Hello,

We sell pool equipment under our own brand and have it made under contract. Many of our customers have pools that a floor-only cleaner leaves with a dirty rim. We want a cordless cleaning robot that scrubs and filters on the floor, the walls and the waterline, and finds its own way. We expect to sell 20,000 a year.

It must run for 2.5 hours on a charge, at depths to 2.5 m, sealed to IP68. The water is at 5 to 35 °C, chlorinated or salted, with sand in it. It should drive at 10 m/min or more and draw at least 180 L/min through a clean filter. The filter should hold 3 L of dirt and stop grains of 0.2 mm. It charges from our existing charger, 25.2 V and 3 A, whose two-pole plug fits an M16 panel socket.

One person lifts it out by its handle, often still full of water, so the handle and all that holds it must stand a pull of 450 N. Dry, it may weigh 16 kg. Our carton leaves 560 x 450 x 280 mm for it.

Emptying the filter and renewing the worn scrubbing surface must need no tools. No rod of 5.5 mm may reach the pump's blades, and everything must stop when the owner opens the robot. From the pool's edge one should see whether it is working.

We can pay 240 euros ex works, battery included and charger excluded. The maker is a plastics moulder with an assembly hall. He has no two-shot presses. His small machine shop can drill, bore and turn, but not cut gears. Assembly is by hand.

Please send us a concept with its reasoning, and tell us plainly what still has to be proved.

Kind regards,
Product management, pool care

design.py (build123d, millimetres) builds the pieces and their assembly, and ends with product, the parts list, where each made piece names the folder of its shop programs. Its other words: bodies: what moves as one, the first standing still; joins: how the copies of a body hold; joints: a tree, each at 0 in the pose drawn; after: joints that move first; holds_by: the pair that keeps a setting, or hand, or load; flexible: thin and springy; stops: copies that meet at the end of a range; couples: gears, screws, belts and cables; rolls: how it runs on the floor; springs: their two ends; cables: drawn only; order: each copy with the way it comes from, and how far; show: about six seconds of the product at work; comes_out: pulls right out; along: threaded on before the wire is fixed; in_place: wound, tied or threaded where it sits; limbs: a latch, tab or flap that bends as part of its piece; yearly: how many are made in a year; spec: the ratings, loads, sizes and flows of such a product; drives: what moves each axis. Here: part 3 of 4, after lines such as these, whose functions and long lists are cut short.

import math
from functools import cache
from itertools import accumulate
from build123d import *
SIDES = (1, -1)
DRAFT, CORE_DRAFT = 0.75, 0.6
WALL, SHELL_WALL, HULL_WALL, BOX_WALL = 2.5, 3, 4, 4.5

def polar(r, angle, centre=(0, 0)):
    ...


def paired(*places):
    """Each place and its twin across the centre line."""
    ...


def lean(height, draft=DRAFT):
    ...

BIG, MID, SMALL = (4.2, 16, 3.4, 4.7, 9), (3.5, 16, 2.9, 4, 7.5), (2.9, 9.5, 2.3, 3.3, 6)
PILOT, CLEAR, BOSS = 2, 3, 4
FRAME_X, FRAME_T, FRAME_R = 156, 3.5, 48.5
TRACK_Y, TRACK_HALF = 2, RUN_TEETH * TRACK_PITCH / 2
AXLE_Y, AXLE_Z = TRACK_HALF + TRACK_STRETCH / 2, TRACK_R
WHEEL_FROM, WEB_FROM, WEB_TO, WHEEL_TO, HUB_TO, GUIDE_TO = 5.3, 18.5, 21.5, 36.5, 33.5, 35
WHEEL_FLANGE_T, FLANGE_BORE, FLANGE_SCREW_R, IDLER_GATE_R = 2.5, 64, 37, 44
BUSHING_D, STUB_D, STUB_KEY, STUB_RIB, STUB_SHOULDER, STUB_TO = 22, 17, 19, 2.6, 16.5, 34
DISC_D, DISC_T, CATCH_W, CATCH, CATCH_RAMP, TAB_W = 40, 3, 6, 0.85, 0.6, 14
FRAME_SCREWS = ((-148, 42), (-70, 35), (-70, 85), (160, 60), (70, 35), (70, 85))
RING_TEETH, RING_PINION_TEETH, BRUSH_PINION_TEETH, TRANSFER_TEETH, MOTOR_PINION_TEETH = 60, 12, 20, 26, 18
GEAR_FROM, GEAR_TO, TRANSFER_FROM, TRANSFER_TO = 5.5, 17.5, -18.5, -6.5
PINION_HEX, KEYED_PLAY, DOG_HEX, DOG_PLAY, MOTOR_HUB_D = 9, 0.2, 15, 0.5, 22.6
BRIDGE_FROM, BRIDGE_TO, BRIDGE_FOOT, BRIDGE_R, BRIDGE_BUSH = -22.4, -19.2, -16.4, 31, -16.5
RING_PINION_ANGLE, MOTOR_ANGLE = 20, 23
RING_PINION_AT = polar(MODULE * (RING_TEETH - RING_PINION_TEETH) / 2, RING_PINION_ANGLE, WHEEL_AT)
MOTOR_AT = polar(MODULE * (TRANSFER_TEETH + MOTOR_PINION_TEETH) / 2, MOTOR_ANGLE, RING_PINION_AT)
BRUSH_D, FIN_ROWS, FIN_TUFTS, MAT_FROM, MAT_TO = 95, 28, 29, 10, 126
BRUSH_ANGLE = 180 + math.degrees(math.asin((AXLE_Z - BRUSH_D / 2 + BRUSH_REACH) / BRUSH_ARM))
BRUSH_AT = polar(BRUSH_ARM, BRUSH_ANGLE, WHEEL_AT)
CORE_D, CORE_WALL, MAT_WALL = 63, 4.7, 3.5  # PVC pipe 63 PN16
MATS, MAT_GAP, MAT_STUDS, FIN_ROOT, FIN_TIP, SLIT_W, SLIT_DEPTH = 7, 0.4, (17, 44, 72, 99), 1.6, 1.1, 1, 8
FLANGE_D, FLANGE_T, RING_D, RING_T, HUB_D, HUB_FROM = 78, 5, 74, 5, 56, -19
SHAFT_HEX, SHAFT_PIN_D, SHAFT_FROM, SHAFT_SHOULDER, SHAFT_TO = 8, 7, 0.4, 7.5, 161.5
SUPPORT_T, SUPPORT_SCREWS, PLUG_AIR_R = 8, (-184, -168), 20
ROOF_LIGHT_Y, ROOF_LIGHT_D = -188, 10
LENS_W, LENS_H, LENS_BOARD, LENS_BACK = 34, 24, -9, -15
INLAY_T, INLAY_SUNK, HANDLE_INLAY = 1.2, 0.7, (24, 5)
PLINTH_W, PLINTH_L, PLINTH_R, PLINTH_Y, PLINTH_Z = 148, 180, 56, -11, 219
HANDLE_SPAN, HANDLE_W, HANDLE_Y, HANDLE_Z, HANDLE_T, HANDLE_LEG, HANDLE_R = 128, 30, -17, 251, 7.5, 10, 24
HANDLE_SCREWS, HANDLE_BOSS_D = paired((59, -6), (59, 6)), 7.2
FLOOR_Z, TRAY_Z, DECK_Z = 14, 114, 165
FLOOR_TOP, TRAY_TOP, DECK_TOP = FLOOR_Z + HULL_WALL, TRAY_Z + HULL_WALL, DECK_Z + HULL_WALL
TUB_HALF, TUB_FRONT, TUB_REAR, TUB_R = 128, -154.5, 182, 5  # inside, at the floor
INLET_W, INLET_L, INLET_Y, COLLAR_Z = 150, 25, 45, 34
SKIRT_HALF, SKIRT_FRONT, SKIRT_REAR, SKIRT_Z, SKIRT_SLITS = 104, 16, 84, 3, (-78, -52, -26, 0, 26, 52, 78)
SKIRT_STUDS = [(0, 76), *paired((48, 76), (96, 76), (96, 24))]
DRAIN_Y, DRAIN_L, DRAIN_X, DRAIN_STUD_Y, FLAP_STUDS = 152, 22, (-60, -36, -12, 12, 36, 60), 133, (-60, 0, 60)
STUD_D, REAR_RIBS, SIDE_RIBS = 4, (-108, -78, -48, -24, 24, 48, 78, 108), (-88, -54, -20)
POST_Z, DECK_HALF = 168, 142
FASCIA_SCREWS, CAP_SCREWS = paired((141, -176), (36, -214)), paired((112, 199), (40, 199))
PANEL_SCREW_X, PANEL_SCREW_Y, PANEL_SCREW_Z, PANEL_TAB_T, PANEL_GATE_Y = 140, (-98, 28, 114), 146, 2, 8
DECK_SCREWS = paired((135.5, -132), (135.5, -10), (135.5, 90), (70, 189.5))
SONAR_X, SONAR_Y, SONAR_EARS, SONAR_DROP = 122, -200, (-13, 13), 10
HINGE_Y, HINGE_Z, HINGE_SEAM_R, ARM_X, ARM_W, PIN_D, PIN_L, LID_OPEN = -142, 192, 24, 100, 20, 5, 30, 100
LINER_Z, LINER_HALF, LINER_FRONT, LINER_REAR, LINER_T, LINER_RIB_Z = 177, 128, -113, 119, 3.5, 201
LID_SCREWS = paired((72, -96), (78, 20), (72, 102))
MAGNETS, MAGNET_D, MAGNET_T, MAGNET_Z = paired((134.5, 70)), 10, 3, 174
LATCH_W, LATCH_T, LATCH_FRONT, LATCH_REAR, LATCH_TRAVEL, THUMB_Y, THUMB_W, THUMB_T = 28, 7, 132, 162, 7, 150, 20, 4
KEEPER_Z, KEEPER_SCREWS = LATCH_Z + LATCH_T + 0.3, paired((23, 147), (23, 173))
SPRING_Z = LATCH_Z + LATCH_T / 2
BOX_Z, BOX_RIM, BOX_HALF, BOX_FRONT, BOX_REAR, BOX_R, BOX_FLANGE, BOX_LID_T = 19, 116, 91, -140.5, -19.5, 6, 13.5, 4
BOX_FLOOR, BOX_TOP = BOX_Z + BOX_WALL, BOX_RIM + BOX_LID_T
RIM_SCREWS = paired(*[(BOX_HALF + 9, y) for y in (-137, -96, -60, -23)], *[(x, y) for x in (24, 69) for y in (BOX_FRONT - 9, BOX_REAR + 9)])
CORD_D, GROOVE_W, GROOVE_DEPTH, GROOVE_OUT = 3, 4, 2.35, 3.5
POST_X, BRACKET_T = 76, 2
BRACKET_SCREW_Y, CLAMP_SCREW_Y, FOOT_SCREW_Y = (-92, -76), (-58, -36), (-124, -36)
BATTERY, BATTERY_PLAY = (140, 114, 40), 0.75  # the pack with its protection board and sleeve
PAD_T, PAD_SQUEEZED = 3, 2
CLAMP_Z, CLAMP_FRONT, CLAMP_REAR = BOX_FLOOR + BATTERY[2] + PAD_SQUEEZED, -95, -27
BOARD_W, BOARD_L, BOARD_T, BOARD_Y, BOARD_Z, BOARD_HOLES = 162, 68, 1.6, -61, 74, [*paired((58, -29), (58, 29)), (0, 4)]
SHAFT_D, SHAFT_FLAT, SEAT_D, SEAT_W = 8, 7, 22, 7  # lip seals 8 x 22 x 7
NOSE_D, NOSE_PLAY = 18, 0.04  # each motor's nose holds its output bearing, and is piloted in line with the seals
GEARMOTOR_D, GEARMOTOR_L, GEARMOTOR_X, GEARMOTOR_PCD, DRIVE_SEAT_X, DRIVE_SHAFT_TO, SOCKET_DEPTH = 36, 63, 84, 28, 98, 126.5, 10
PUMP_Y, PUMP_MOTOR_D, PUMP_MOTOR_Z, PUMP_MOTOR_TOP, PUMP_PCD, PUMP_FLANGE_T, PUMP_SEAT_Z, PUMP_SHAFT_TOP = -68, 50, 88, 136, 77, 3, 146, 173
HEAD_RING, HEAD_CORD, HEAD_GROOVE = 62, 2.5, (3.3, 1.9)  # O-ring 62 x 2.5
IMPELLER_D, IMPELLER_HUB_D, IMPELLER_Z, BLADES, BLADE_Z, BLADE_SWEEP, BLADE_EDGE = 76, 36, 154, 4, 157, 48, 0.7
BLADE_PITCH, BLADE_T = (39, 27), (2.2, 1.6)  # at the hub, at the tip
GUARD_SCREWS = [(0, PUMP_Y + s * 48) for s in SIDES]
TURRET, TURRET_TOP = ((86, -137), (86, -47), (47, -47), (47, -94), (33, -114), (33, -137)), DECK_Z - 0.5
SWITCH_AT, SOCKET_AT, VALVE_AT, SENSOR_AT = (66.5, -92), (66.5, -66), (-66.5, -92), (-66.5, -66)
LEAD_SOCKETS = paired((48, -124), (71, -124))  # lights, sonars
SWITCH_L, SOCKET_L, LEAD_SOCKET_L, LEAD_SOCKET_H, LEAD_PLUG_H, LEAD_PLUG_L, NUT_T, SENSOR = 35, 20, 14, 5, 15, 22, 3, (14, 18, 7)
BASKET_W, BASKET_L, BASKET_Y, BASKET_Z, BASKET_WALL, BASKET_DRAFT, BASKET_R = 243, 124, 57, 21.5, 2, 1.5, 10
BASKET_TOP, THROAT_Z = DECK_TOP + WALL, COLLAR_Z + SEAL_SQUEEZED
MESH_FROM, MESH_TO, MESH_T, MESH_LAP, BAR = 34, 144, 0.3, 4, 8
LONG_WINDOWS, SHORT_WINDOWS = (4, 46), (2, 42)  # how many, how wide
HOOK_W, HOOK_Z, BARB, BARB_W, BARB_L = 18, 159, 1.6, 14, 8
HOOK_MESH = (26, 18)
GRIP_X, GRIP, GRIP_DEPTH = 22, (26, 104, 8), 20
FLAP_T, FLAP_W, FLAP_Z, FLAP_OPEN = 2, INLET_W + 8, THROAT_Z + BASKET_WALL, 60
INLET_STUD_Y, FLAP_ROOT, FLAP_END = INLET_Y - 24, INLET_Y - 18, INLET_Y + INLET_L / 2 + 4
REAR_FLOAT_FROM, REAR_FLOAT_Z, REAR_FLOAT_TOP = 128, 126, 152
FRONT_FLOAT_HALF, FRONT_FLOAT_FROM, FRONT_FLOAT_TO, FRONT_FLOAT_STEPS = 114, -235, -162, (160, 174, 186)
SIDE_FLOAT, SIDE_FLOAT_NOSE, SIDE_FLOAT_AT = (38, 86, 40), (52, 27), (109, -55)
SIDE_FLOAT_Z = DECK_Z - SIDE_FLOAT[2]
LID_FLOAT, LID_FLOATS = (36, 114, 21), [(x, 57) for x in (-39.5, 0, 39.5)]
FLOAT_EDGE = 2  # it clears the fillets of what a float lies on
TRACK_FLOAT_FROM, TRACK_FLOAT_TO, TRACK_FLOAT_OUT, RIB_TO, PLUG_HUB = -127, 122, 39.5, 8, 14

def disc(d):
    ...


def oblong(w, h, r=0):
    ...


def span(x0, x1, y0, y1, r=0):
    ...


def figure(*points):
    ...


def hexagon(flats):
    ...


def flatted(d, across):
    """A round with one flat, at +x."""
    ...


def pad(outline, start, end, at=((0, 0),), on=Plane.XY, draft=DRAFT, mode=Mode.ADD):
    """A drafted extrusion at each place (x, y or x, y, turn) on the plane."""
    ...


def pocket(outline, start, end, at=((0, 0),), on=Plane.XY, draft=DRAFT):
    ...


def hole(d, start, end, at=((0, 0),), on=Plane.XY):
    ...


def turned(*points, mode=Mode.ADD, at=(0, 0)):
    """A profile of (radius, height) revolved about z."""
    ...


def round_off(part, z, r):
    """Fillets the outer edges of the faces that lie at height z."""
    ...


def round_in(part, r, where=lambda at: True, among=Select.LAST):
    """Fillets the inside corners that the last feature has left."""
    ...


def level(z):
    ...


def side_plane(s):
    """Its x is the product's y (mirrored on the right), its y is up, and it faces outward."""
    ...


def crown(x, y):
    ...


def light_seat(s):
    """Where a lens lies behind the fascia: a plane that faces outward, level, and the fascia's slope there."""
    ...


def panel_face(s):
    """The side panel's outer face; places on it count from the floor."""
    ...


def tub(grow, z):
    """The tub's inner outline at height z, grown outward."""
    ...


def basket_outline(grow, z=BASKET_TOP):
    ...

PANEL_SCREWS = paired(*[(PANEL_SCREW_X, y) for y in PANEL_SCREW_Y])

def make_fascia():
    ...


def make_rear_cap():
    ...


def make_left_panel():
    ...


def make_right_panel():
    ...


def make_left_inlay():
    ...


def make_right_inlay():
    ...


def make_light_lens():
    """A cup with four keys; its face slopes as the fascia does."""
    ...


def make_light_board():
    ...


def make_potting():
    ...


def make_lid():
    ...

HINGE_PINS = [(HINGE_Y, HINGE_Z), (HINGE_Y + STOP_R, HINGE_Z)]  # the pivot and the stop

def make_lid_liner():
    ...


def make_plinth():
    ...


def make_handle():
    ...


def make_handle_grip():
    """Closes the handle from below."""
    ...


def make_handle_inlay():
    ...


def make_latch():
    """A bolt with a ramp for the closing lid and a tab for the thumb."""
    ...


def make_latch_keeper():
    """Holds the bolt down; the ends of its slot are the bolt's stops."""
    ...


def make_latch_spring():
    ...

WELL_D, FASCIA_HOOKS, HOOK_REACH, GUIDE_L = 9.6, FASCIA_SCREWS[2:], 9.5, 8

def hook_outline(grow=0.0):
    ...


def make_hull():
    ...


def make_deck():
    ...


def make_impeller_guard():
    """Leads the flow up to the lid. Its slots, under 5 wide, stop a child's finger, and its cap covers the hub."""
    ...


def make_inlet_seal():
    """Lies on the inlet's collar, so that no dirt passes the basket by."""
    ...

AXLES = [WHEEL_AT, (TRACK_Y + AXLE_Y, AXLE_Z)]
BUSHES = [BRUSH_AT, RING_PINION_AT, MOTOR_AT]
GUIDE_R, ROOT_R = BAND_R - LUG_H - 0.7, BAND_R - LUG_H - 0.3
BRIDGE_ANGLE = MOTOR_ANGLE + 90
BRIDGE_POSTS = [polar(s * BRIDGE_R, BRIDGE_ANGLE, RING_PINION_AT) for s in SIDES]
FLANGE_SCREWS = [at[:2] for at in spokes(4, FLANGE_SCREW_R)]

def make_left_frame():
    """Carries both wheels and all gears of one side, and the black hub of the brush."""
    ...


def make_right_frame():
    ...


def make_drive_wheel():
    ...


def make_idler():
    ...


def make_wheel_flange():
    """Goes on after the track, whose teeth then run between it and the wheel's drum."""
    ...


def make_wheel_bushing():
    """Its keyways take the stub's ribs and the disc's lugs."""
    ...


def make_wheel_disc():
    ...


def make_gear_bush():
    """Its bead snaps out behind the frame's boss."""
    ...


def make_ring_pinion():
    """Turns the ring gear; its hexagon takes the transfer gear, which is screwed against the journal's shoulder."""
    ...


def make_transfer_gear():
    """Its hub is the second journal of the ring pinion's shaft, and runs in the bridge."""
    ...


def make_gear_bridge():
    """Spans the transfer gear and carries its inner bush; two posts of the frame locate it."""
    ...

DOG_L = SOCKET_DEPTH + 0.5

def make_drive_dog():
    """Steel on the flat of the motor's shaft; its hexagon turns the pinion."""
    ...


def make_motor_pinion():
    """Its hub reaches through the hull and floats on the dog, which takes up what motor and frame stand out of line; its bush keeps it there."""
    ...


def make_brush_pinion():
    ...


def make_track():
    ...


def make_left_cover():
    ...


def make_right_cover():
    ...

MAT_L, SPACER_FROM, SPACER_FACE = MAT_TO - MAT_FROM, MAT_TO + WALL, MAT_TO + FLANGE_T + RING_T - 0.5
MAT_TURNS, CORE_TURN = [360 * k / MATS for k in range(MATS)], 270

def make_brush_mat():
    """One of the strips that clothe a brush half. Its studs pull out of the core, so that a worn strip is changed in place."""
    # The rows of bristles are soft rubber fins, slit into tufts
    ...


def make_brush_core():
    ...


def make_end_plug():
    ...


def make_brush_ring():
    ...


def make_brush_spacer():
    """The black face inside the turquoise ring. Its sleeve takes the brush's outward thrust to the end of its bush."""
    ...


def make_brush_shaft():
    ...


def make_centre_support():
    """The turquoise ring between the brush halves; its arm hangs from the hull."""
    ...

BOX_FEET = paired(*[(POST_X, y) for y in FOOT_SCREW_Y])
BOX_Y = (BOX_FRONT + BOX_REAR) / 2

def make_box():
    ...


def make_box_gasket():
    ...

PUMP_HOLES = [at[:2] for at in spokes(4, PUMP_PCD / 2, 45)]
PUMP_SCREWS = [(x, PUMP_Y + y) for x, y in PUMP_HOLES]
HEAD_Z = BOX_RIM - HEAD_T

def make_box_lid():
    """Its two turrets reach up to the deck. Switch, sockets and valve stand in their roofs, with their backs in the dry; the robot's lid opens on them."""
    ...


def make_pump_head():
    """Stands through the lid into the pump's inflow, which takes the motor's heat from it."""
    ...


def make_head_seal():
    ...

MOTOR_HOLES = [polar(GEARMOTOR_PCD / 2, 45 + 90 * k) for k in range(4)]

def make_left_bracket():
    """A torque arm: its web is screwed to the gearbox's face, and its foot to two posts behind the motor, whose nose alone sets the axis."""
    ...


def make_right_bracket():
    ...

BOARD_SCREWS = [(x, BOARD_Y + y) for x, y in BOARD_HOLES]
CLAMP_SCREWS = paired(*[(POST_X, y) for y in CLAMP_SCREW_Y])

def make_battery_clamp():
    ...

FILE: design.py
PAD = (104, 56)


def make_battery_pad():
    with BuildPart() as p:
        pad(oblong(*PAD, 5), 0, PAD_T, draft=0)
    return p.part


def make_main_board():
    with BuildPart() as p:
        pad(oblong(BOARD_W, BOARD_L, 3), 0, BOARD_T, draft=0)
        hole(3.2, 0, BOARD_T, BOARD_HOLES)
    return p.part


def along_blade(sizes, r):
    """A size that runs evenly from the hub to the tip, at that radius."""
    return sizes[0] + (sizes[1] - sizes[0]) * (2 * r - IMPELLER_HUB_D) / (IMPELLER_D - IMPELLER_HUB_D)


def blade_height(r, turn):
    """The height of a blade's screw line at that radius, that far round from its leading edge."""
    return BLADE_Z + along_blade(BLADE_PITCH, r) * turn / 360


def blade_section(part):
    """A radial cut, that part of the chord behind the leading edge. The face follows the screw line; the back swells below it, most at 0.4 of the chord."""
    turn, swell = BLADE_SWEEP * part, math.sin(math.pi * part ** 0.75)
    face = lambda r: (*polar(r, -turn), blade_height(r, turn) + BLADE_EDGE / 2)
    back = lambda r: (*polar(r, -turn), blade_height(r, turn) - BLADE_EDGE / 2 - swell * (along_blade(BLADE_T, r) - BLADE_EDGE))
    root, tip = IMPELLER_HUB_D / 2 - 1, IMPELLER_D / 2
    return Wire.make_polygon([back(root), back(tip), face(tip), face(root)])


def make_impeller():
    """Its blades are twisted foils, which meet the inflow at a small angle from hub to tip."""
    hub, top, middle = IMPELLER_HUB_D, IMPELLER_Z + 16, blade_height(IMPELLER_HUB_D / 2, BLADE_SWEEP / 2)
    with BuildPart() as p:
        pad(disc(hub), IMPELLER_Z, top, [(0, 0, (360 / BLADES - BLADE_SWEEP) / 2)], draft=CORE_DRAFT)
        round_off(p, top, 1.5)
        blade = Solid.make_loft([blade_section(k / 6) for k in range(7)])
        add([blade.rotate(Axis.Z, 360 * k / BLADES) for k in range(BLADES)])
        round_in(p, 0.8, lambda at: abs(at.Z - middle) < BLADE_T[0])
        pocket(disc(hub - 5), IMPELLER_Z, top - WALL)
        round_in(p, WALL / 2, level(top - WALL))
        for root, end in ((top, PUMP_SHAFT_TOP + WALL), (top - WALL, PUMP_SHAFT_TOP - SOCKET_DEPTH)):
            pad(disc(SHAFT_D + 5.4), top - 1, end)
            round_in(p, WALL / 2, level(root))
        pocket(flatted(SHAFT_D + KEYED_PLAY / 2, SHAFT_FLAT + KEYED_PLAY / 2), PUMP_SHAFT_TOP, PUMP_SHAFT_TOP - SOCKET_DEPTH, draft=-CORE_DRAFT)
        hole(4.3, PUMP_SHAFT_TOP, PUMP_SHAFT_TOP + WALL)
    return p.part


# Basket, flaps and floats

def basket_wall(turn):
    """The inner face of a wall of the basket; places on it count from the floor, and it looks outward."""
    half = (BASKET_L if turn % 180 else BASKET_W) / 2 - BASKET_WALL - lean(BASKET_TOP, BASKET_DRAFT)
    return Plane(origin=(*polar(half, turn), 0), x_dir=(*polar(1, turn + 90), 0), z_dir=(*polar(1, turn), -lean(1, BASKET_DRAFT)))


THROAT = (INLET_W + 22, 56, 6)
THROAT_AT, INLET_AT = [(0, INLET_Y - BASKET_Y - 4)], [(0, INLET_Y - BASKET_Y)]


def make_basket():
    high = (MESH_TO - MESH_FROM - BAR) / 2
    with BuildPart() as p:
        pad(basket_outline(0), BASKET_TOP, BASKET_Z, draft=BASKET_DRAFT)
        pad(basket_outline(3), BASKET_TOP, DECK_TOP, draft=0)
        pocket(basket_outline(-BASKET_WALL), BASKET_TOP, BASKET_Z + BASKET_WALL, draft=BASKET_DRAFT)
        pad(oblong(*THROAT), BASKET_Z, THROAT_Z + BASKET_WALL, THROAT_AT, draft=1)
        pocket(oblong(*(v - 2 * BASKET_WALL for v in THROAT[:2]), THROAT[2] - BASKET_WALL), BASKET_Z, THROAT_Z, THROAT_AT, draft=1)
        pocket(oblong(INLET_W, INLET_L, 2.3), THROAT_Z, THROAT_Z + BASKET_WALL, INLET_AT, draft=0)
        hole(STUD_D, THROAT_Z, THROAT_Z + BASKET_WALL, [(x, INLET_STUD_Y - BASKET_Y) for x in FLAP_STUDS])
        for turn in (0, 90, 180, 270):
            count, wide = LONG_WINDOWS if turn % 180 else SHORT_WINDOWS
            places = [((k - (count - 1) / 2) * (wide + BAR), z) for k in range(count) for z in (MESH_FROM + high / 2, MESH_TO - high / 2)]
            pocket(oblong(wide, high, 3), BASKET_WALL + 0.5, -0.5, places, basket_wall(turn), 3)
            if turn % 180:
                pocket(oblong(BARB_W + 1, BARB_L + 0.6), BASKET_WALL + 0.5, -0.5, [(0, HOOK_Z - BARB_L / 2)], basket_wall(turn), 1)
    return p.part


def mesh_size(windows):
    return windows[0] * (windows[1] + BAR) - BAR + 2 * MESH_LAP, MESH_TO - MESH_FROM + 2 * MESH_LAP


def make_long_mesh():
    with BuildPart() as p:
        pad(oblong(*mesh_size(LONG_WINDOWS), 2), 0, MESH_T, draft=0)
    return p.part


def make_short_mesh():
    with BuildPart() as p:
        pad(oblong(*mesh_size(SHORT_WINDOWS), 2), 0, MESH_T, draft=0)
    return p.part


def make_hook_mesh():
    """Closes a hook's window from outside; a finger presses the barb in through it."""
    with BuildPart() as p:
        pad(oblong(*HOOK_MESH, 2), 0, MESH_T, draft=0)
    return p.part


HOOK_Y = BASKET_L / 2 - BASKET_WALL - lean(BASKET_TOP - HOOK_Z, BASKET_DRAFT)
GRIPS, BARB_WINDOW = paired((GRIP_X, 0)), (BARB_W + 1.8, BARB + 1.2)


def make_basket_cover():
    """Its two finger wells are beams that run from hook to hook, so that a full basket doesn't bow it."""
    top = BASKET_TOP + BASKET_WALL
    with BuildPart() as p:
        pad(basket_outline(3), BASKET_TOP, top, draft=0)
        pad(basket_outline(-BASKET_WALL - 0.3), BASKET_TOP, BASKET_TOP - 5, draft=2)
        pocket(basket_outline(-BASKET_WALL - 1.8), BASKET_TOP - 5, BASKET_TOP, draft=1)
        pocket(oblong(HOOK_W + 6, BASKET_L), BASKET_TOP - 5, BASKET_TOP, draft=2)
        pad(oblong(*GRIP), BASKET_TOP, BASKET_TOP - GRIP_DEPTH, GRIPS, draft=2)
        pad(oblong(1.6, BASKET_L - 2 * BASKET_WALL - 2), BASKET_TOP, BASKET_TOP - 10, paired((HOOK_W / 2 + 6, 0)), draft=1)
        pocket(oblong(GRIP[0] - 3.8, GRIP[1] - 3.8, GRIP[2] - 2), top, BASKET_TOP - GRIP_DEPTH + BASKET_WALL, GRIPS, draft=2)
        # Each hook covers its window from inside, and a finger presses its barb in to let go.
        hook = ((-2.1, BASKET_TOP), (-0.3, BASKET_TOP), (-0.3, HOOK_Z), (-0.5, HOOK_Z - BARB_L - 2.5), (-1.8, HOOK_Z - BARB_L - 2.5))
        barb = ((-1, HOOK_Z), (BARB, HOOK_Z), (BARB - 0.1, HOOK_Z - 3), (-1, HOOK_Z - BARB_L))
        for s in SIDES:
            for outline, wide in ((hook, HOOK_W), (barb, BARB_W)):
                pad(figure(*[(s * (HOOK_Y + y), z) for y, z in outline]), -wide / 2, wide / 2, on=Plane.YZ, draft=0)
            pocket(oblong(*BARB_WINDOW), BASKET_TOP, top, [(0, s * (HOOK_Y - 0.3 + BARB_WINDOW[1] / 2))], draft=0)
    return p.part


def studs(places, grip, foot=0, way=1):
    """Rubber studs that are pulled through a wall of that thickness."""
    r = STUD_D / 2
    for at in places:
        turned(*[(x, foot + way * z) for x, z in ((0, 0), (r, 0), (r, grip), (r + 0.8, grip), (r + 0.8, grip + 0.6), (1.2, grip + 3), (0, grip + 3))], at=at)


def make_inlet_flap():
    with BuildPart() as p:
        pad(span(-FLAP_W / 2, FLAP_W / 2, INLET_STUD_Y - 5, FLAP_END, 4), FLAP_Z, FLAP_Z + FLAP_T, draft=0)
        studs([(x, INLET_STUD_Y) for x in FLAP_STUDS], BASKET_WALL, FLAP_Z, -1)
    return p.part


def make_drain_flap():
    with BuildPart() as p:
        pad(span(DRAIN_X[0] - 13, DRAIN_X[-1] + 13, -5, DRAIN_Y + DRAIN_L / 2 + 4 - DRAIN_STUD_Y, 4), 0, -FLAP_T, draft=0)
        studs([(x, 0) for x in FLAP_STUDS], HULL_WALL)
    return p.part


def make_skirt():
    """Stands behind and beside the inlet and is open ahead, so that the water, and the dirt with it, comes from the brush."""
    outline = lambda less, r: span(less - SKIRT_HALF, SKIRT_HALF - less, SKIRT_FRONT - 20, SKIRT_REAR - less, r)
    edge = SKIRT_Z - FLOOR_Z
    with BuildPart() as p:
        pad(outline(0, 6), 0, -FLAP_T, draft=0)
        pad(outline(0, 6), -FLAP_T, edge, draft=2)
        pocket(outline(2.4, 3.6), -FLAP_T, edge, draft=-2)
        pocket(outline(14, 2), 0, -FLAP_T, draft=0)
        split(bisect_by=Plane((0, SKIRT_FRONT, 0), z_dir=(0, 1, 0.2)))
        pocket(oblong(1.6, 8), edge, -FLAP_T - 1, [(x, SKIRT_REAR) for x in SKIRT_SLITS], draft=2)
        studs(SKIRT_STUDS, HULL_WALL)
    return p.part


def make_rear_float():
    with BuildPart() as p:
        pad(tub(-0.1, REAR_FLOAT_TOP), REAR_FLOAT_TOP, REAR_FLOAT_Z)
        pad(span(-TUB_HALF - 9, TUB_HALF + 9, REAR_FLOAT_FROM, TUB_REAR + 9), REAR_FLOAT_TOP + 1, REAR_FLOAT_Z, mode=Mode.INTERSECT)
    return p.part


def make_front_float():
    """It steps back from the lights and their leads."""
    (low, middle, top), behind = FRONT_FLOAT_STEPS, FASCIA_HOOKS[0][1] + 10
    with BuildPart() as p:
        outline = span(-FRONT_FLOAT_HALF, FRONT_FLOAT_HALF, FRONT_FLOAT_FROM, FRONT_FLOAT_TO)
        pad(outline.fillet_2d(30, outline.vertices().group_by(Axis.Y)[0]), TRAY_TOP, low, draft=1)
        pad(span(-102, 102, behind, FRONT_FLOAT_TO - 1, 6), low, middle, draft=1)
        pad(span(-42, 42, behind + 1, FRONT_FLOAT_TO - 2, 6), middle, top, draft=1)
        pad(span(-26, 26, FRONT_FLOAT_FROM + 6, behind + 4, 3), low, top, draft=1)
        pocket(oblong(12, 10), TRAY_TOP, TRAY_TOP + 10, paired((SONAR_X + SONAR_EARS[0] + 1, SONAR_Y)), draft=2)
        pocket(hook_outline(0.1), TRAY_TOP, low, FASCIA_HOOKS)
        pocket(disc(9), TRAY_TOP, TRAY_TOP + 4, [(0, y) for y in SUPPORT_SCREWS], draft=3)
    return p.part


def make_side_float():
    """Hangs under the deck and comes out with it; its nose reaches under the hinge's well."""
    (wide, long, high), (nose_l, nose_h) = SIDE_FLOAT, SIDE_FLOAT_NOSE
    with BuildPart() as p:
        pad(span(-wide / 2, wide / 2, -long / 2 - nose_l, long / 2, 3), 0, nose_h)
        pad(oblong(wide - 1, long - 1, 3), nose_h, high)
    return p.part


def make_lid_float():
    """Lies between the liner's ribs, where no water flows; so high up, it turns the robot onto its tracks."""
    with BuildPart() as p:
        pad(oblong(*LID_FLOAT[:2], 3), 0, LID_FLOAT[2], draft=1)
        round_off(p, 0, FLOAT_EDGE)
    return p.part


def make_track_float():
    half = GUIDE_R - 3
    with BuildPart() as p:
        pad(span(TRACK_FLOAT_FROM, TRACK_FLOAT_TO, -half, half, 5), TRACK_FLOAT_OUT, RIB_TO, draft=CORE_DRAFT)
        pocket(disc(10), RIB_TO, TRACK_FLOAT_OUT, [(y, z - AXLE_Z) for y, z in FRAME_SCREWS if TRACK_FLOAT_FROM < y < TRACK_FLOAT_TO], draft=1)  # ways to the frame's screws
    return p.part


def make_brush_float():
    with BuildPart() as p:
        pad(disc(CORE_D - 2 * CORE_WALL - 6.4), 0, MAT_L - 2 * PLUG_HUB)  # inside the mats' studs
        pocket(disc(SHAFT_HEX + 5), MAT_L - 2 * PLUG_HUB, 0)
    return p.part


def make_socket_cap():
    with BuildPart() as p:
        turned((6.6, 0), (9.5, 0), (9.2, 8), (0, 8), (0, 6), (6.6, 6))
        round_off(p, 8, 1.5)
    return p.part


# Bought parts

def tapping_screw(size):
    d, length = size[:2]
    head, high = 0.95 * d, 0.83 * d
    with BuildPart() as p:
        turned((0, -length), (0.1 * d, -length), (d / 2, 0.8 * d - length), (d / 2, 0), (head, 0), (head, 0.55 * high), (0.62 * d, high), (0, high))
        pocket(oblong(d, 0.2 * d), high, high / 2, [(0, 0, 0), (0, 0, 90)], draft=0)
    return p.part


def pan_screw(d, length, head, high):
    with BuildPart() as p:
        turned((0, -length), (0.38 * d, -length), (d / 2, 0.12 * d - length), (d / 2, 0), (head / 2, 0), (head / 2, 0.45 * high), (0.29 * head, high), (0, high))
        pocket(oblong(d, 0.2 * d), high, high / 2, [(0, 0, 0), (0, 0, 90)], draft=0)
    return p.part


def round_bar(d, high):
    with BuildPart() as p:
        pad(disc(d), 0, high, draft=0)
    return p.part


def make_lip_seal():
    r, bore = SEAT_D / 2, SHAFT_D / 2
    with BuildPart() as p:
        turned((bore + 0.6, 0), (r, 0), (r, SEAT_W), (r - 1.5, SEAT_W), (r - 1.5, 1.5), (bore + 2, 1.5), (bore + 2, 6), (bore + 0.6, 6), (bore - 0.2, 4.8), (bore + 0.6, 3))
    return p.part


def nose(face, seat):
    """The profile of a motor's nose, which stops short of the seals."""
    r, end = (NOSE_D - NOSE_PLAY) / 2, seat - 0.5
    return (r, face), (r, end - 1), (r - 1, end), (0, end)


def make_gearmotor():
    with BuildPart() as p:
        r = GEARMOTOR_D / 2
        turned((0, -GEARMOTOR_L), (r - 1.5, -GEARMOTOR_L), (r - 0.3, 1.2 - GEARMOTOR_L), (r - 0.3, -26), (r, -26), (r, 0), *nose(0, DRIVE_SEAT_X - GEARMOTOR_X))
        hole(SHAFT_D + 0.05, -12, DRIVE_SEAT_X - GEARMOTOR_X)
        hole(3, -6, 0, MOTOR_HOLES)
    return p.part


def flatted_shaft(start, end):
    with BuildPart() as p:
        turned((0, start), (SHAFT_D / 2, start), (SHAFT_D / 2, end - 0.5), (SHAFT_D / 2 - 0.5, end), (0, end))
        pocket(span(SHAFT_FLAT - SHAFT_D / 2, SHAFT_D, -SHAFT_D, SHAFT_D), end - DOG_L, end, draft=0)
    return p.part


def make_gearmotor_shaft():
    return flatted_shaft(-11.9, DRIVE_SHAFT_TO - GEARMOTOR_X)


def make_pump_motor():
    with BuildPart() as p:
        r = PUMP_MOTOR_D / 2
        turned((0, PUMP_MOTOR_Z), (r - 2, PUMP_MOTOR_Z), (r, PUMP_MOTOR_Z + 2), (r, PUMP_MOTOR_TOP - 1), (r - 1, PUMP_MOTOR_TOP), *nose(PUMP_MOTOR_TOP, PUMP_SEAT_Z))
        pad(oblong(65, 65, 5), HEAD_Z - PUMP_FLANGE_T, HEAD_Z, draft=0)
        hole(MID[CLEAR], HEAD_Z - PUMP_FLANGE_T, HEAD_Z, PUMP_HOLES)
        hole(SHAFT_D + 0.05, PUMP_MOTOR_TOP - 30, PUMP_SEAT_Z)
    return p.part


def make_pump_shaft():
    with BuildPart() as p:
        add(flatted_shaft(PUMP_MOTOR_TOP - 29.9, PUMP_SHAFT_TOP))
        hole(4, PUMP_SHAFT_TOP - 10, PUMP_SHAFT_TOP)
    return p.part


def make_battery():
    with BuildPart() as p:
        pad(oblong(BATTERY[1], BATTERY[2], 9), -BATTERY[0] / 2, BATTERY[0] / 2, [(0, BATTERY[2] / 2)], Plane.YZ, 0)
    return p.part


def make_lead_socket():
    """A round socket M8 to IEC 61076-2-104. It goes in from the dry side, and its flange seals under the roof."""
    with BuildPart() as p:
        turned((0, -LEAD_SOCKET_L), (4.5, -LEAD_SOCKET_L), (4.5, -BOX_LID_T - 3), (7, -BOX_LID_T - 3), (7, -BOX_LID_T), (5, -BOX_LID_T), (5, LEAD_SOCKET_H), (4, LEAD_SOCKET_H), (4, -1), (0, -1))
    return p.part


def make_lead_plug():
    """An angled plug M8, moulded onto its lead; it stands on z = 0 and its lead leaves toward -y."""
    with BuildPart() as p:
        turned((0, -5.5), (3.5, -5.5), (3.95, -5), (3.95, 0), (5, 0), (5, LEAD_PLUG_H - 2), (3, LEAD_PLUG_H), (0, LEAD_PLUG_H))
        pad(disc(9), 0, LEAD_PLUG_L, [(0, LEAD_PLUG_H - 5)], Plane.XZ, 3)
    return p.part

def make_lid_sensor():
    with BuildPart() as p:
        pad(oblong(*SENSOR[:2], 2), -SENSOR[2], 0, draft=0)
    return p.part


def make_air_valve():
    with BuildPart() as p:
        turned((0, -10), (6, -10), (6, 0), (6, 6.5), (5, 7.5), (0, 7.5))
        pad(hexagon(14), 0, 4, draft=0)
    return p.part


def make_sonar():
    with BuildPart() as p:
        pad(oblong(SONAR_EARS[1] - SONAR_EARS[0] + 8, 10, 4), -2.5, 0, draft=0)
        pad(oblong(8, 10), -4, -2.5, draft=0)
        pad(disc(16), -6, 20, [(0, -SONAR_DROP)], Plane.XZ, 0)
        pocket(disc(13), 20, 19.5, [(0, -SONAR_DROP)], Plane.XZ, 0)
        hole(SMALL[CLEAR], -2.5, 0, [(e, 0) for e in SONAR_EARS])
    return p.part


def make_roof_light():
    """Its lens stands through the fascia's roof, and its body is bonded under it."""
    r = ROOF_LIGHT_D / 2
    with BuildPart() as p:
        turned((0, -7), (7, -7), (7, 0), (r, 0), (r, SHELL_WALL + 0.8), (r - 1, SHELL_WALL + 1.4), (0, SHELL_WALL + 1.4))
    return p.part


def make_charge_socket():
    with BuildPart() as p:
        turned((0, -SOCKET_L), (6, -SOCKET_L), (6, -12), (8, -12), (8, 0), (10, 0), (10, 2), (7, 2), (7, 8), (5, 8), (5, -2), (0, -2))
        pad(disc(1.5), -2, 5, paired((2.2, 0)), draft=0)
    return p.part


def make_power_switch():
    with BuildPart() as p:
        turned((0, -SWITCH_L), (7.3, -SWITCH_L), (7.3, -12), (8, -12), (8, 0), (10, 0), (10, 1.2), (9, 2), (6.5, 2), (6.2, 4), (0, 4.5))
    return p.part


def thin_nut(d, flats):
    with BuildPart() as p:
        pad(hexagon(flats), 0, NUT_T, draft=0)
        hole(d, 0, NUT_T)
    return p.part


# Places

def on_axle(s, at, u=0.0, turn=0.0):
    """On an axis along x through (y, z), u outside the frame's inner face, turned as seen from the left."""
    return side_plane(s).location * Location((s * at[0], at[1], FRAME_X + u), turn if s > 0 else 180 - turn)


def on_side(s, z=0.0, y=0.0):
    return side_plane(s).location * Location((s * y, z, FRAME_X))


def ring_mesh(angle, teeth):
    return angle - angle * RING_TEETH / teeth


FLIP = Rot(180, 0, 0)
BRUSH_TURN, TRANSFER_TURN = ring_mesh(BRUSH_ANGLE, BRUSH_PINION_TEETH), ring_mesh(RING_PINION_ANGLE, RING_PINION_TEETH)
MOTOR_TURN = MOTOR_ANGLE + 180 + ((MOTOR_ANGLE - TRANSFER_TURN) * TRANSFER_TEETH + 180) / MOTOR_PINION_TEETH
ROOF = TURRET_TOP - BOX_LID_T
PLUGS = {"battery": (-44, 15), "socket": (-75, 15), "switch": (-23, 15), "pump": (14, 24), "left motor": (38, -21), "right motor": (-36, -21),
         "left light": (57, -19), "right light": (-57, -19), "left sonar": (71.5, -21), "right sonar": (-71.5, -21), "lid sensor": (40, 29.5)}  # on the main board

if __name__ == "__main__":
    track, drive_wheel, idler, bushing, wheel_disc, bush = make_track(), make_drive_wheel(), make_idler(), make_wheel_bushing(), make_wheel_disc(), make_gear_bush()
    ring_pinion, transfer_gear, motor_pinion, brush_pinion = make_ring_pinion(), make_transfer_gear(), make_motor_pinion(), make_brush_pinion()
    mat, core, plug, brush_ring, brush_shaft, brush_float = make_brush_mat(), make_brush_core(), make_end_plug(), make_brush_ring(), make_brush_shaft(), make_brush_float()
    spacer, flange, bridge, dog = make_brush_spacer(), make_wheel_flange(), make_gear_bridge(), make_drive_dog()
    side_float, lid_float = make_side_float(), make_lid_float()
    lens, light_board, potting, sonar, lead_socket, lead_plug = make_light_lens(), make_light_board(), make_potting(), make_sonar(), make_lead_socket(), make_lead_plug()
    gearmotor, gearmotor_shaft, seal, track_float = make_gearmotor(), make_gearmotor_shaft(), make_lip_seal(), make_track_float()
    long_mesh, short_mesh, hook_mesh, panel_nut, socket_nut = make_long_mesh(), make_short_mesh(), make_hook_mesh(), thin_nut(16, 19), thin_nut(10, 13)
    big, mid, small, m3, m4 = *map(tapping_screw, (BIG, MID, SMALL)), pan_screw(3, 6, 5.6, 2.4), pan_screw(4, 10, 8, 3.1)
    magnet, pin = round_bar(MAGNET_D, MAGNET_T), round_bar(PIN_D, PIN_L)
    seats = [*[on_axle(s, MOTOR_AT, DRIVE_SEAT_X - FRAME_X) for s in SIDES], Pos(0, PUMP_Y, PUMP_SEAT_Z)]
    brushes = [on_axle(s, BRUSH_AT, -FRAME_X, BRUSH_TURN) for s in SIDES]
    cores = [on_axle(s, BRUSH_AT, MAT_FROM - FRAME_X, CORE_TURN) for s in SIDES]
    lights = [light_seat(s)[0].location for s in SIDES]
    motors = [on_axle(s, MOTOR_AT, GEARMOTOR_X - FRAME_X) for s in SIDES]
    basket = Pos(0, BASKET_Y, 0)
    mesh = lambda turn: basket * basket_wall(turn).location * Pos(0, (MESH_FROM + MESH_TO) / 2, -MESH_T)
    assembly = Compound(children=[
        Location() * make_hull(),  # Hull-1
        Location() * make_fascia(),  # Fascia-1
        Location() * make_rear_cap(),  # Rear cap-1
        Location() * make_left_panel(),  # Left panel-1
        Location() * make_right_panel(),  # Right panel-1
        panel_face(1).location * make_left_inlay(),  # Left inlay-1
        panel_face(-1).location * make_right_inlay(),  # Right inlay-1
        *[Pos(x, y, z - HULL_WALL) * FLIP * big for places, z in ((FASCIA_SCREWS, POST_Z), (CAP_SCREWS, POST_Z - 4)) for x, y in places],  # Shell screw
        *[Pos(x, y, PANEL_SCREW_Z + PANEL_TAB_T + 0.1) * big for x, y in PANEL_SCREWS],  # Panel screw
        *[at * lens for at in lights],  # Light lens
        *[at * Pos(0, 0, LENS_BOARD - BOARD_T) * light_board for at in lights],  # Light board
        *[at * potting for at in lights],  # Potting
        Pos(0, ROOF_LIGHT_Y, crown(0, ROOF_LIGHT_Y) - SHELL_WALL - 0.4) * make_roof_light(),  # Roof light-1
        Pos(*SOCKET_AT, TURRET_TOP) * make_charge_socket(),  # Charge socket-1
        Pos(*SOCKET_AT, TURRET_TOP + 2) * make_socket_cap(),  # Socket cap-1
        Pos(*SWITCH_AT, TURRET_TOP) * make_power_switch(),  # Power switch-1
        *[Pos(*at, ROOF - NUT_T) * panel_nut for at in (SOCKET_AT, SWITCH_AT)],  # Panel nut
        *[Pos(s * SONAR_X, SONAR_Y, TRAY_Z) * sonar for s in SIDES],  # Sonar
        *[Pos(s * SONAR_X + e, SONAR_Y, TRAY_Z - 2.5) * FLIP * small for s in SIDES for e in SONAR_EARS],  # Sonar screw
        Location() * make_deck(),  # Deck-1
        *[Pos(x, y, DECK_TOP) * big for x, y in DECK_SCREWS],  # Deck screw
        *[Pos(x, y, z) * magnet for z, places in ((MAGNET_Z - MAGNET_T - 0.2, MAGNETS), (MAGNET_Z + 0.2, [*MAGNETS, SENSOR_AT])) for x, y in places],  # Magnet
        *[on_axle(s, HINGE_PINS[0], ARM_X - PIN_L / 2 - FRAME_X) * pin for s in SIDES],  # Hinge pin
        *[on_axle(s, HINGE_PINS[1], ARM_X - PIN_L / 2 - FRAME_X) * pin for s in SIDES],  # Stop pin
        Pos(0, PUMP_Y, 0) * make_impeller_guard(),  # Impeller guard-1
        *[Pos(x, y, DECK_TOP + WALL) * small for x, y in GUARD_SCREWS],  # Guard screw
        Location() * make_latch(),  # Latch-1
        Location() * make_latch_keeper(),  # Latch keeper-1
        Pos(0, LATCH_REAR, SPRING_Z) * Rot(-90, 0, 0) * make_latch_spring(),  # Latch spring-1
        *[Pos(x, y, KEEPER_Z + LINER_T) * mid for x, y in KEEPER_SCREWS],  # Keeper screw
        Location() * make_lid(),  # Lid-1
        Location() * make_lid_liner(),  # Lid liner-1
        *[Pos(x, y, LINER_Z) * FLIP * big for x, y in LID_SCREWS],  # Lid screw
        Location() * make_plinth(),  # Plinth-1
        Pos(0, HANDLE_Y, PLINTH_Z) * make_handle(),  # Handle-1
        Pos(0, HANDLE_Y, PLINTH_Z) * make_handle_grip(),  # Handle grip-1
        Pos(0, HANDLE_Y, HANDLE_Z - INLAY_SUNK) * make_handle_inlay(),  # Handle inlay-1
        *[Pos(x, HANDLE_Y + y, PLINTH_Z - WALL - LINER_T) * FLIP * mid for x, y in HANDLE_SCREWS],  # Handle screw
        on_side(1) * make_left_frame(),  # Left track frame-1
        on_side(-1) * make_right_frame(),  # Right track frame-1
        *[on_axle(s, at, FRAME_T) * big for s in SIDES for at in FRAME_SCREWS],  # Frame screw
        *[on_axle(s, at, u) * bush for s in SIDES for at, u in (*[(at, 0) for at in BUSHES], (RING_PINION_AT, BRIDGE_BUSH))],  # Gear bush
        *[on_axle(s, AXLES[0]) * drive_wheel for s in SIDES],  # Drive wheel
        *[on_axle(s, AXLES[1]) * idler for s in SIDES],  # Idler
        *[on_axle(s, at) * bushing for s in SIDES for at in AXLES],  # Wheel bushing
        *[on_axle(s, at, STUB_TO) * wheel_disc for s in SIDES for at in AXLES],  # Retaining disc
        *[on_axle(s, at, STUB_TO + DISC_T) * big for s in SIDES for at in AXLES],  # Wheel screw
        *[on_side(s, AXLE_Z, TRACK_Y) * track for s in SIDES],  # Track
        *[on_axle(s, at) * flange for s in SIDES for at in AXLES],  # Wheel flange
        *[on_axle(s, at, WHEEL_TO + WHEEL_FLANGE_T) * Pos(x, y) * small for s in SIDES for at in AXLES for x, y in FLANGE_SCREWS],  # Flange screw
        on_side(1, AXLE_Z) * make_left_cover(),  # Left side cover-1
        on_side(-1, AXLE_Z) * make_right_cover(),  # Right side cover-1
        *[on_axle(s, RING_PINION_AT, 0, TRANSFER_TURN) * ring_pinion for s in SIDES],  # Ring pinion
        *[on_axle(s, RING_PINION_AT, 0, TRANSFER_TURN) * transfer_gear for s in SIDES],  # Transfer gear
        *[on_axle(s, RING_PINION_AT, TRANSFER_FROM) * FLIP * small for s in SIDES],  # Gear screw
        *[on_axle(s, RING_PINION_AT, 0, BRIDGE_ANGLE) * bridge for s in SIDES],  # Gear bridge
        *[on_axle(s, at, BRIDGE_FOOT - 3) * FLIP * mid for s in SIDES for at in BRIDGE_POSTS],  # Bridge screw
        *[on_axle(s, MOTOR_AT, DRIVE_SHAFT_TO - DOG_L - FRAME_X, MOTOR_TURN) * dog for s in SIDES],  # Drive dog
        *[on_axle(s, MOTOR_AT, 0, MOTOR_TURN) * motor_pinion for s in SIDES],  # Motor pinion
        *[on_axle(s, BRUSH_AT, 0, BRUSH_TURN) * brush_pinion for s in SIDES],  # Brush pinion
        *[at * brush_shaft for at in brushes],  # Brush shaft
        *[at * Rot(0, 0, turn) * mat for at in cores for turn in MAT_TURNS],  # Brush mat
        *[at * core for at in cores],  # Brush core
        *[at * Pos(0, 0, MAT_FROM + PLUG_HUB) * brush_float for at in brushes],  # Brush float
        *[at * end * plug for at in brushes for end in (Pos(0, 0, MAT_FROM), Pos(0, 0, MAT_TO) * FLIP)],  # End plug
        *[at * Pos(0, 0, MAT_TO + FLANGE_T) * brush_ring for at in brushes],  # Brush ring
        *[at * spacer for at in brushes],  # Brush spacer
        Plane.YZ.location * make_centre_support(),  # Centre support-1
        *[Pos(0, y, TRAY_TOP) * mid for y in SUPPORT_SCREWS],  # Support screw
        Location() * make_box(),  # Sealed box-1
        Location() * make_box_lid(),  # Box lid-1
        Pos(0, 0, BOX_RIM - GROOVE_DEPTH / 2) * make_box_gasket(),  # Box gasket-1
        *[Pos(x, y, BOX_TOP) * mid for x, y in RIM_SCREWS],  # Rim screw
        *[Pos(x, y, BOX_Z - HULL_WALL) * FLIP * mid for x, y in BOX_FEET],  # Box screw
        *[at * Pos(0, 0, k * SEAT_W) * seal for k in (0, 1) for at in seats],  # Lip seal
        *[at * gearmotor for at in motors],  # Gearmotor
        *[on_axle(s, MOTOR_AT, GEARMOTOR_X - FRAME_X, MOTOR_TURN) * gearmotor_shaft for s in SIDES],  # Gearmotor shaft
        motors[0] * make_left_bracket(),  # Left motor bracket-1
        motors[1] * Rot(0, 0, 180) * make_right_bracket(),  # Right motor bracket-1
        *[at * Pos(x, y, BRACKET_T) * m3 for at in motors for x, y in MOTOR_HOLES],  # Motor screw
        *[Pos(s * POST_X, y, CLAMP_Z + BRACKET_T) * mid for s in SIDES for y in BRACKET_SCREW_Y],  # Bracket screw
        Pos(0, BOX_Y, BOX_FLOOR) * make_battery(),  # Battery-1
        Pos(0, BOARD_Y, CLAMP_Z - PAD_T) * make_battery_pad(),  # Battery pad-1
        Location() * make_battery_clamp(),  # Battery clamp-1
        *[Pos(x, y, CLAMP_Z + WALL) * mid for x, y in CLAMP_SCREWS],  # Clamp screw
        Pos(0, BOARD_Y, BOARD_Z) * make_main_board(),  # Main board-1
        *[Pos(x, y, BOARD_Z + BOARD_T) * small for x, y in BOARD_SCREWS],  # Board screw
        Pos(0, PUMP_Y, 0) * make_pump_motor(),  # Pump motor-1
        Pos(0, PUMP_Y, 0) * make_pump_shaft(),  # Pump rotor-1
        Pos(0, PUMP_Y, 0) * make_pump_head(),  # Pump head-1
        Pos(0, PUMP_Y, BOX_RIM + HEAD_GROOVE[1] / 2) * make_head_seal(),  # Head seal-1
        *[Pos(x, y, HEAD_Z - PUMP_FLANGE_T) * FLIP * mid for x, y in PUMP_SCREWS],  # Pump screw
        Pos(0, PUMP_Y, 0) * make_impeller(),  # Impeller-1
        Pos(0, PUMP_Y, PUMP_SHAFT_TOP + WALL) * m4,  # Impeller screw-1
        *[Pos(x, y, TURRET_TOP) * lead_socket for x, y in LEAD_SOCKETS],  # Lead socket
        *[Pos(x, y, TURRET_TOP) * socket_nut for x, y in LEAD_SOCKETS],  # Socket nut
        *[Pos(x, y, TURRET_TOP + LEAD_SOCKET_H) * lead_plug for x, y in LEAD_SOCKETS],  # Lead plug
        Pos(*SENSOR_AT, ROOF) * make_lid_sensor(),  # Lid sensor-1
        Pos(*VALVE_AT, TURRET_TOP) * make_air_valve(),  # Air valve-1
        Pos(*VALVE_AT, ROOF - NUT_T) * thin_nut(12, 15),  # Valve nut-1
        Pos(0, INLET_Y, COLLAR_Z) * make_inlet_seal(),  # Inlet seal-1
        basket * make_basket(),  # Filter basket-1
        basket * make_basket_cover(),  # Basket cover-1
        *[mesh(turn) * long_mesh for turn in (90, 270)],  # Long filter mesh
        *[mesh(turn) * short_mesh for turn in (0, 180)],  # Short filter mesh
        *[basket * basket_wall(turn).location * Pos(0, HOOK_Z - BARB_L / 2, BASKET_WALL) * hook_mesh for turn in (90, 270)],  # Hook mesh
        Location() * make_inlet_flap(),  # Inlet check flap-1
        Pos(0, DRAIN_STUD_Y, FLOOR_Z) * make_drain_flap(),  # Drain flap-1
        Pos(0, 0, FLOOR_Z) * make_skirt(),  # Skirt-1
        Location() * make_rear_float(),  # Rear float-1
        Location() * make_front_float(),  # Front float-1
        *[on_axle(s, (0, AXLE_Z)) * track_float for s in SIDES],  # Track float
        *[Pos(x, y, SIDE_FLOAT_Z) * side_float for x, y in paired(SIDE_FLOAT_AT)],  # Side float
        *[Pos(x, y, LINER_Z + LINER_T) * lid_float for x, y in LID_FLOATS],  # Lid float
    ])


def copies(name, *numbers):
    return [f"{name}-{k}" for k in numbers]


def first(name, count):
    return copies(name, *range(1, count + 1))


def share(name, each, k):
    """The copies that belong to side k: 1 left, 2 right."""
    return copies(name, *range(each * (k - 1) + 1, each * k + 1))


def made(name, material, finish, **more):
    return {name: {"folder": name.lower().replace(" ", "_"), "material": material, "finish": finish, **more}}


def thread(male, d, pitch, start, end):
    return {"male": male, "d": d, "pitch": pitch, "from": list(start), "to": list(end)}


def put(what, way, travel, **more):
    return {"put": [what] if isinstance(what, str) else what, "from": list(way), "travel": travel, **more}


def group(name, base, *steps):
    return {"group": name, "steps": [{"put": [base] if isinstance(base, str) else base}, *steps]}


WHITE, GREY, DARK, BLACK, TEAL, NATURAL = "#f1f1f3 plastic", "#66686c plastic", "#404246 plastic", "#1c1d1f plastic", "#22bcc8 plastic", "#e6e2d6 plastic"
FILLED, ACETAL, A4 = "PBT-GF30", "acetal (POM)", {"material": "stainless steel 316", "finish": "stainless steel"}
GEARMOTOR = "brushless gear motor 36 mm 24 V 15 W with Hall encoder, planetary gearbox 20:1, 0.55 N m at 250 rpm, bearing nose of 18, long ground shaft of 8 with a flat"
PUMP_MOTOR = "brushless flange motor 50 mm 24 V 50 W with Hall encoder, 0.17 N m at 2800 rpm, bearing nose of 18, ground shaft of 8"
UP, DOWN, AHEAD, ASTERN, X = (0, 0, 1), (0, 0, -1), (0, -1, 0), (0, 1, 0), [1, 0, 0]
HANDS = ((1, 1, "left"), (2, -1, "right"))
BOARD_TOP = BOARD_Z + BOARD_T


def side_bodies(k, hand):
    return {**{f"{hand} {body}": [f"{name}-{k}", f"Wheel flange-{n}", *share("Flange screw", len(FLANGE_SCREWS), n)]
               for body, name, n in (("wheel", "Drive wheel", 2 * k - 1), ("idler", "Idler", 2 * k))},
            f"{hand} transfer": [f"{n}-{k}" for n in ("Ring pinion", "Transfer gear", "Gear screw")],
            f"{hand} motor": [f"{n}-{k}" for n in ("Gearmotor shaft", "Drive dog", "Motor pinion")],
            f"{hand} brush": [*[f"Brush {n}-{k}" for n in ("shaft", "core", "float", "ring", "spacer", "pinion")], *share("Brush mat", MATS, k), *share("End plug", 2, k)]}


def side_joints(s, hand):
    axes = {"wheel": AXLES[0], "idler": AXLES[1], "transfer": RING_PINION_AT, "motor": MOTOR_AT, "brush": BRUSH_AT}
    return [{"name": f"{hand} {n}", "type": "hinge", "on": "hull", "moves": f"{hand} {n}", "at": [s * FRAME_X, *at], "axis": X} for n, at in axes.items()]


def side_couples(k, hand):
    return [{"follows": f"{hand} transfer", "drive": f"{hand} wheel", "ratio": RING_TEETH / RING_PINION_TEETH, "between": [f"Ring pinion-{k}", f"Drive wheel-{k}"]},
            {"follows": f"{hand} motor", "drive": f"{hand} transfer", "ratio": -TRANSFER_TEETH / MOTOR_PINION_TEETH, "between": [f"Motor pinion-{k}", f"Transfer gear-{k}"]},
            {"follows": f"{hand} brush", "drive": f"{hand} wheel", "ratio": RING_TEETH / BRUSH_PINION_TEETH, "between": [f"Brush pinion-{k}", f"Drive wheel-{k}"]},
            {"follows": f"{hand} idler", "drive": f"{hand} wheel", "between": [f"Idler-{k}", f"Drive wheel-{k}"], "belt": f"Track-{k}"}]


def side_joins(k, hand):
    frame, side = f"{hand.title()} track frame-1", hand.title()
    return [*[[b, frame, "snap"] for b in share("Gear bush", 4, k)[:3]], [f"Gear bush-{4 * k}", f"Gear bridge-{k}", "snap"], [f"Track float-{k}", frame, "glue"], [f"Side float-{k}", "Deck-1", "glue"],
            *[[f"{side} side cover-1", d, "snap"] for d in share("Retaining disc", 2, k)],
            [f"Drive dog-{k}", f"Gearmotor shaft-{k}", "glue"], *[[n, "Sealed box-1", "press"] for n in copies("Lip seal", k, k + 3)],
            *[[n, f"Brush core-{k}", "snap"] for n in share("Brush mat", MATS, k)],
            *[j for e in share("End plug", 2, k) for j in ([e, f"Brush core-{k}", "glue"], [e, f"Brush shaft-{k}", "press"])],
            [f"Brush pinion-{k}", f"Brush shaft-{k}", "press"], [f"Brush ring-{k}", f"End plug-{2 * k}", "glue"], [f"Brush spacer-{k}", f"End plug-{2 * k}", "glue"],
            [f"{side} inlay-1", f"{side} panel-1", "glue"], [f"Light lens-{k}", "Fascia-1", "glue"],
            [f"Potting-{k}", f"Light lens-{k}", "glue"], [f"Light board-{k}", f"Potting-{k}", "glue"],
            *[[f"{n} pin-{k}", "Deck-1", "press"] for n in ("Hinge", "Stop")], [f"Magnet-{k}", "Deck-1", "glue"], [f"Magnet-{k + 2}", "Lid liner-1", "glue"],
            [f"Long filter mesh-{k}", "Filter basket-1", "weld"], [f"Short filter mesh-{k}", "Filter basket-1", "weld"],
            [f"Hook mesh-{k}", "Filter basket-1", "weld"]]


def motor_group(k, s, hand):
    return group(f"{hand} gearmotor", [f"Gearmotor-{k}", f"Gearmotor shaft-{k}"], put(f"{hand.title()} motor bracket-1", (s, 0, 0), 60), put(share("Motor screw", 4, k), (s, 0, 0), 10))


def seat_steps(k, way):
    return [put(f"Lip seal-{k}", way, 20), put(f"Lip seal-{k + 3}", way, 12)]


def track_steps(k, s, hand):
    out, inward, frame, bushes = (s, 0, 0), (-s, 0, 0), f"{hand.title()} track frame-1", share("Gear bush", 4, k)
    mats = [put(n, (0, *polar(1, CORE_TURN + s * turn)), 12) for n, turn in zip(share("Brush mat", MATS, k), MAT_TURNS)]
    return [group(f"{hand} brush half", f"Brush core-{k}", put(f"Brush float-{k}", out, 110), put(f"End plug-{2 * k - 1}", inward, 20), put(f"End plug-{2 * k}", out, 20),
                  *mats, put(f"Brush ring-{k}", out, 10), put(f"Brush shaft-{k}", out, 145), put(f"Brush spacer-{k}", out, 40)),
            put(f"@{hand} brush half", out, 200),
            group(f"{hand} bridge", f"Gear bridge-{k}", put(bushes[3], out, 15)),
            group(f"{hand} frame", frame, put(bushes[:3], out, 45), put(f"Ring pinion-{k}", out, 60), put(f"Transfer gear-{k}", inward, 20), put(f"Gear screw-{k}", inward, 15),
                  put(f"@{hand} bridge", inward, 15), put(share("Bridge screw", 2, k), inward, 22)),
            put(f"Motor pinion-{k}", out, 50), put(f"@{hand} frame", out, 40), put(share("Frame screw", len(FRAME_SCREWS), k), out, 50),
            put([f"Brush pinion-{k}", f"Track float-{k}", *share("Wheel bushing", 2, k)], out, 50),
            put([f"Drive wheel-{k}", f"Idler-{k}"], out, 45), put(share("Retaining disc", 2, k), out, 15), put(share("Wheel screw", 2, k), out, 22),
            put(f"Track-{k}", out, 50), put(share("Wheel flange", 2, k), out, 15), put(share("Flange screw", 2 * len(FLANGE_SCREWS), k), out, 18), put(f"{hand.title()} side cover-1", out, 30)]


def lead(d, colour, *points):
    return {"d": d, "finish": f"{colour} rubber", "through": [["hull", list(at), list(way)] for at, way in points]}


def into_plug(name):
    return [((PLUGS[name][0], BOARD_Y + PLUGS[name][1], BOARD_TOP + above), DOWN) for above in (9, 0)]


def looped(name, socket, x, out):
    """From the back of a socket down its turret, and in a loop to the board: the slack lets the box's lid lift by 100."""
    (plug_x, plug_y), s = PLUGS[name], math.copysign(1, socket[0])
    return lead(3, "black", ((*socket, TURRET_TOP - LEAD_SOCKET_L), DOWN), ((*socket, 138), DOWN), ((s * x, -106, 124), ASTERN), ((s * x, -90, 124), ASTERN), ((s * x, -64, 112), (0, 1, -0.1)),
                ((s * out, -50, 112), ASTERN), ((s * out, -41, 103), DOWN), ((s * out, -50, 94), AHEAD), ((plug_x, BOARD_Y + plug_y + 9, 94), AHEAD), *into_plug(name))


def side_leads(k, s, hand):
    light, sonar, seat = LEAD_SOCKETS[k - 1], LEAD_SOCKETS[k + 1], light_seat(s)[0]
    z, x = TURRET_TOP + LEAD_SOCKET_H + LEAD_PLUG_H - 5, s * PLUGS["left motor"][0]
    coil = [((s * (62 + 14 * math.cos(math.radians(a))), -186 + 14 * math.sin(math.radians(a)), z - 2.5 + (a - 180) / 50), (-s * math.sin(math.radians(a)), math.cos(math.radians(a)), 0.08))
            for a in range(180, 541, 90)]  # slack, to plug the light in before the fascia goes on
    return [lead(4, "black", ((x, *polar(GEARMOTOR_D / 2 - 0.3, 40, MOTOR_AT)), (0, *polar(1, 25))), ((x, -96, 98.5), ASTERN), *into_plug(f"{hand} motor")),
            looped(f"{hand} light", light, 55, 55), looped(f"{hand} sonar", sonar, 78, 83),
            lead(4, "black", ((light[0], light[1] - LEAD_PLUG_L, z), AHEAD), *coil, (seat.origin + seat.z_dir * LENS_BACK, seat.z_dir), (seat.origin + seat.z_dir * (LENS_BOARD - BOARD_T), seat.z_dir)),
            lead(4, "black", ((sonar[0], sonar[1] - LEAD_PLUG_L, z), AHEAD), ((s * 100, -176, z), (s, -0.7, 0)), ((s * SONAR_X, SONAR_Y, 150), DOWN), ((s * SONAR_X, SONAR_Y, TRAY_Z), DOWN))]


def roof_lead():
    """From the roof light to the left light's board, inside its potting."""
    seat = light_seat(1)[0]
    entry = seat.origin - seat.x_dir * 10 + Vector(0, 0, 5)
    return lead(3, "black", ((6.9, ROOF_LIGHT_Y, 197), (1, 0, 0)), ((45, -192, 195), (1, -0.3, -0.1)),
                *[(entry + seat.z_dir * z, seat.z_dir) for z in (LENS_BACK, LENS_BOARD - BOARD_T)])


def turret_leads():
    """They cross behind the pump motor to the board's far side, which gives them their slack."""
    left, right = (1, 0, 0), (-1, 0, 0)
    return [lead(5, "red", ((*SWITCH_AT, TURRET_TOP - SWITCH_L), DOWN), ((*SWITCH_AT, 117), DOWN), ((SWITCH_AT[0], -76, 101), ASTERN), ((SWITCH_AT[0], -47, 101), ASTERN),
                 ((50.5, -31, 102), right), ((16, -31, 102), right), ((-8, -37, 102), (-0.85, -0.5, 0)), *into_plug("switch")),
            lead(4, "red", ((*SOCKET_AT, TURRET_TOP - SOCKET_L), DOWN), ((*SOCKET_AT, 121), DOWN), ((SOCKET_AT[0], -53, 108), ASTERN), ((SOCKET_AT[0], -38, 108), ASTERN),
                 ((53.5, -25, 108), right), ((-52, -25, 108), right), *into_plug("socket")),
            lead(3, "black", ((*SENSOR_AT, ROOF - SENSOR[2]), DOWN), ((*SENSOR_AT, 104), DOWN), ((-64, -56, 94), ASTERN), ((-63, -37, 94), ASTERN), ((-51, -25, 94), left),
                 ((14, -25, 95), left), ((31, -30, 94), (1, -0.2, 0)), *into_plug("lid sensor"))]


product = {
    "name": "Tracked pool cleaning robot",
    "yearly": 20000,
    "pieces": {
        **made("Hull", FILLED, DARK), **made("Fascia", "ASA", WHITE), **made("Rear cap", "ASA", WHITE),
        **made("Left panel", "ASA", WHITE), **made("Right panel", "ASA", WHITE),
        **made("Left inlay", "ASA", TEAL), **made("Right inlay", "ASA", TEAL), **made("Handle inlay", "ASA", TEAL),
        **made("Light lens", "PC", "#45d8e0 plastic"), **made("Light board", "FR4", "green plastic"),
        **made("Socket cap", "silicone", TEAL), **made("Deck", FILLED, DARK), **made("Impeller guard", FILLED, DARK), **made("Inlet seal", "foam", "black foam"),
        **made("Latch", ACETAL, GREY), **made("Latch keeper", FILLED, DARK), **made("Latch spring", "stainless steel 316", "stainless steel"),
        **made("Lid", "ASA", WHITE), **made("Lid liner", FILLED, "#b4b6ba plastic"), **made("Plinth", "ASA", GREY),
        **made("Handle", FILLED, "#505256 plastic"), **made("Handle grip", FILLED, "#505256 plastic"),
        **made("Left track frame", FILLED, BLACK), **made("Right track frame", FILLED, BLACK), **made("Gear bush", "HDPE", NATURAL),
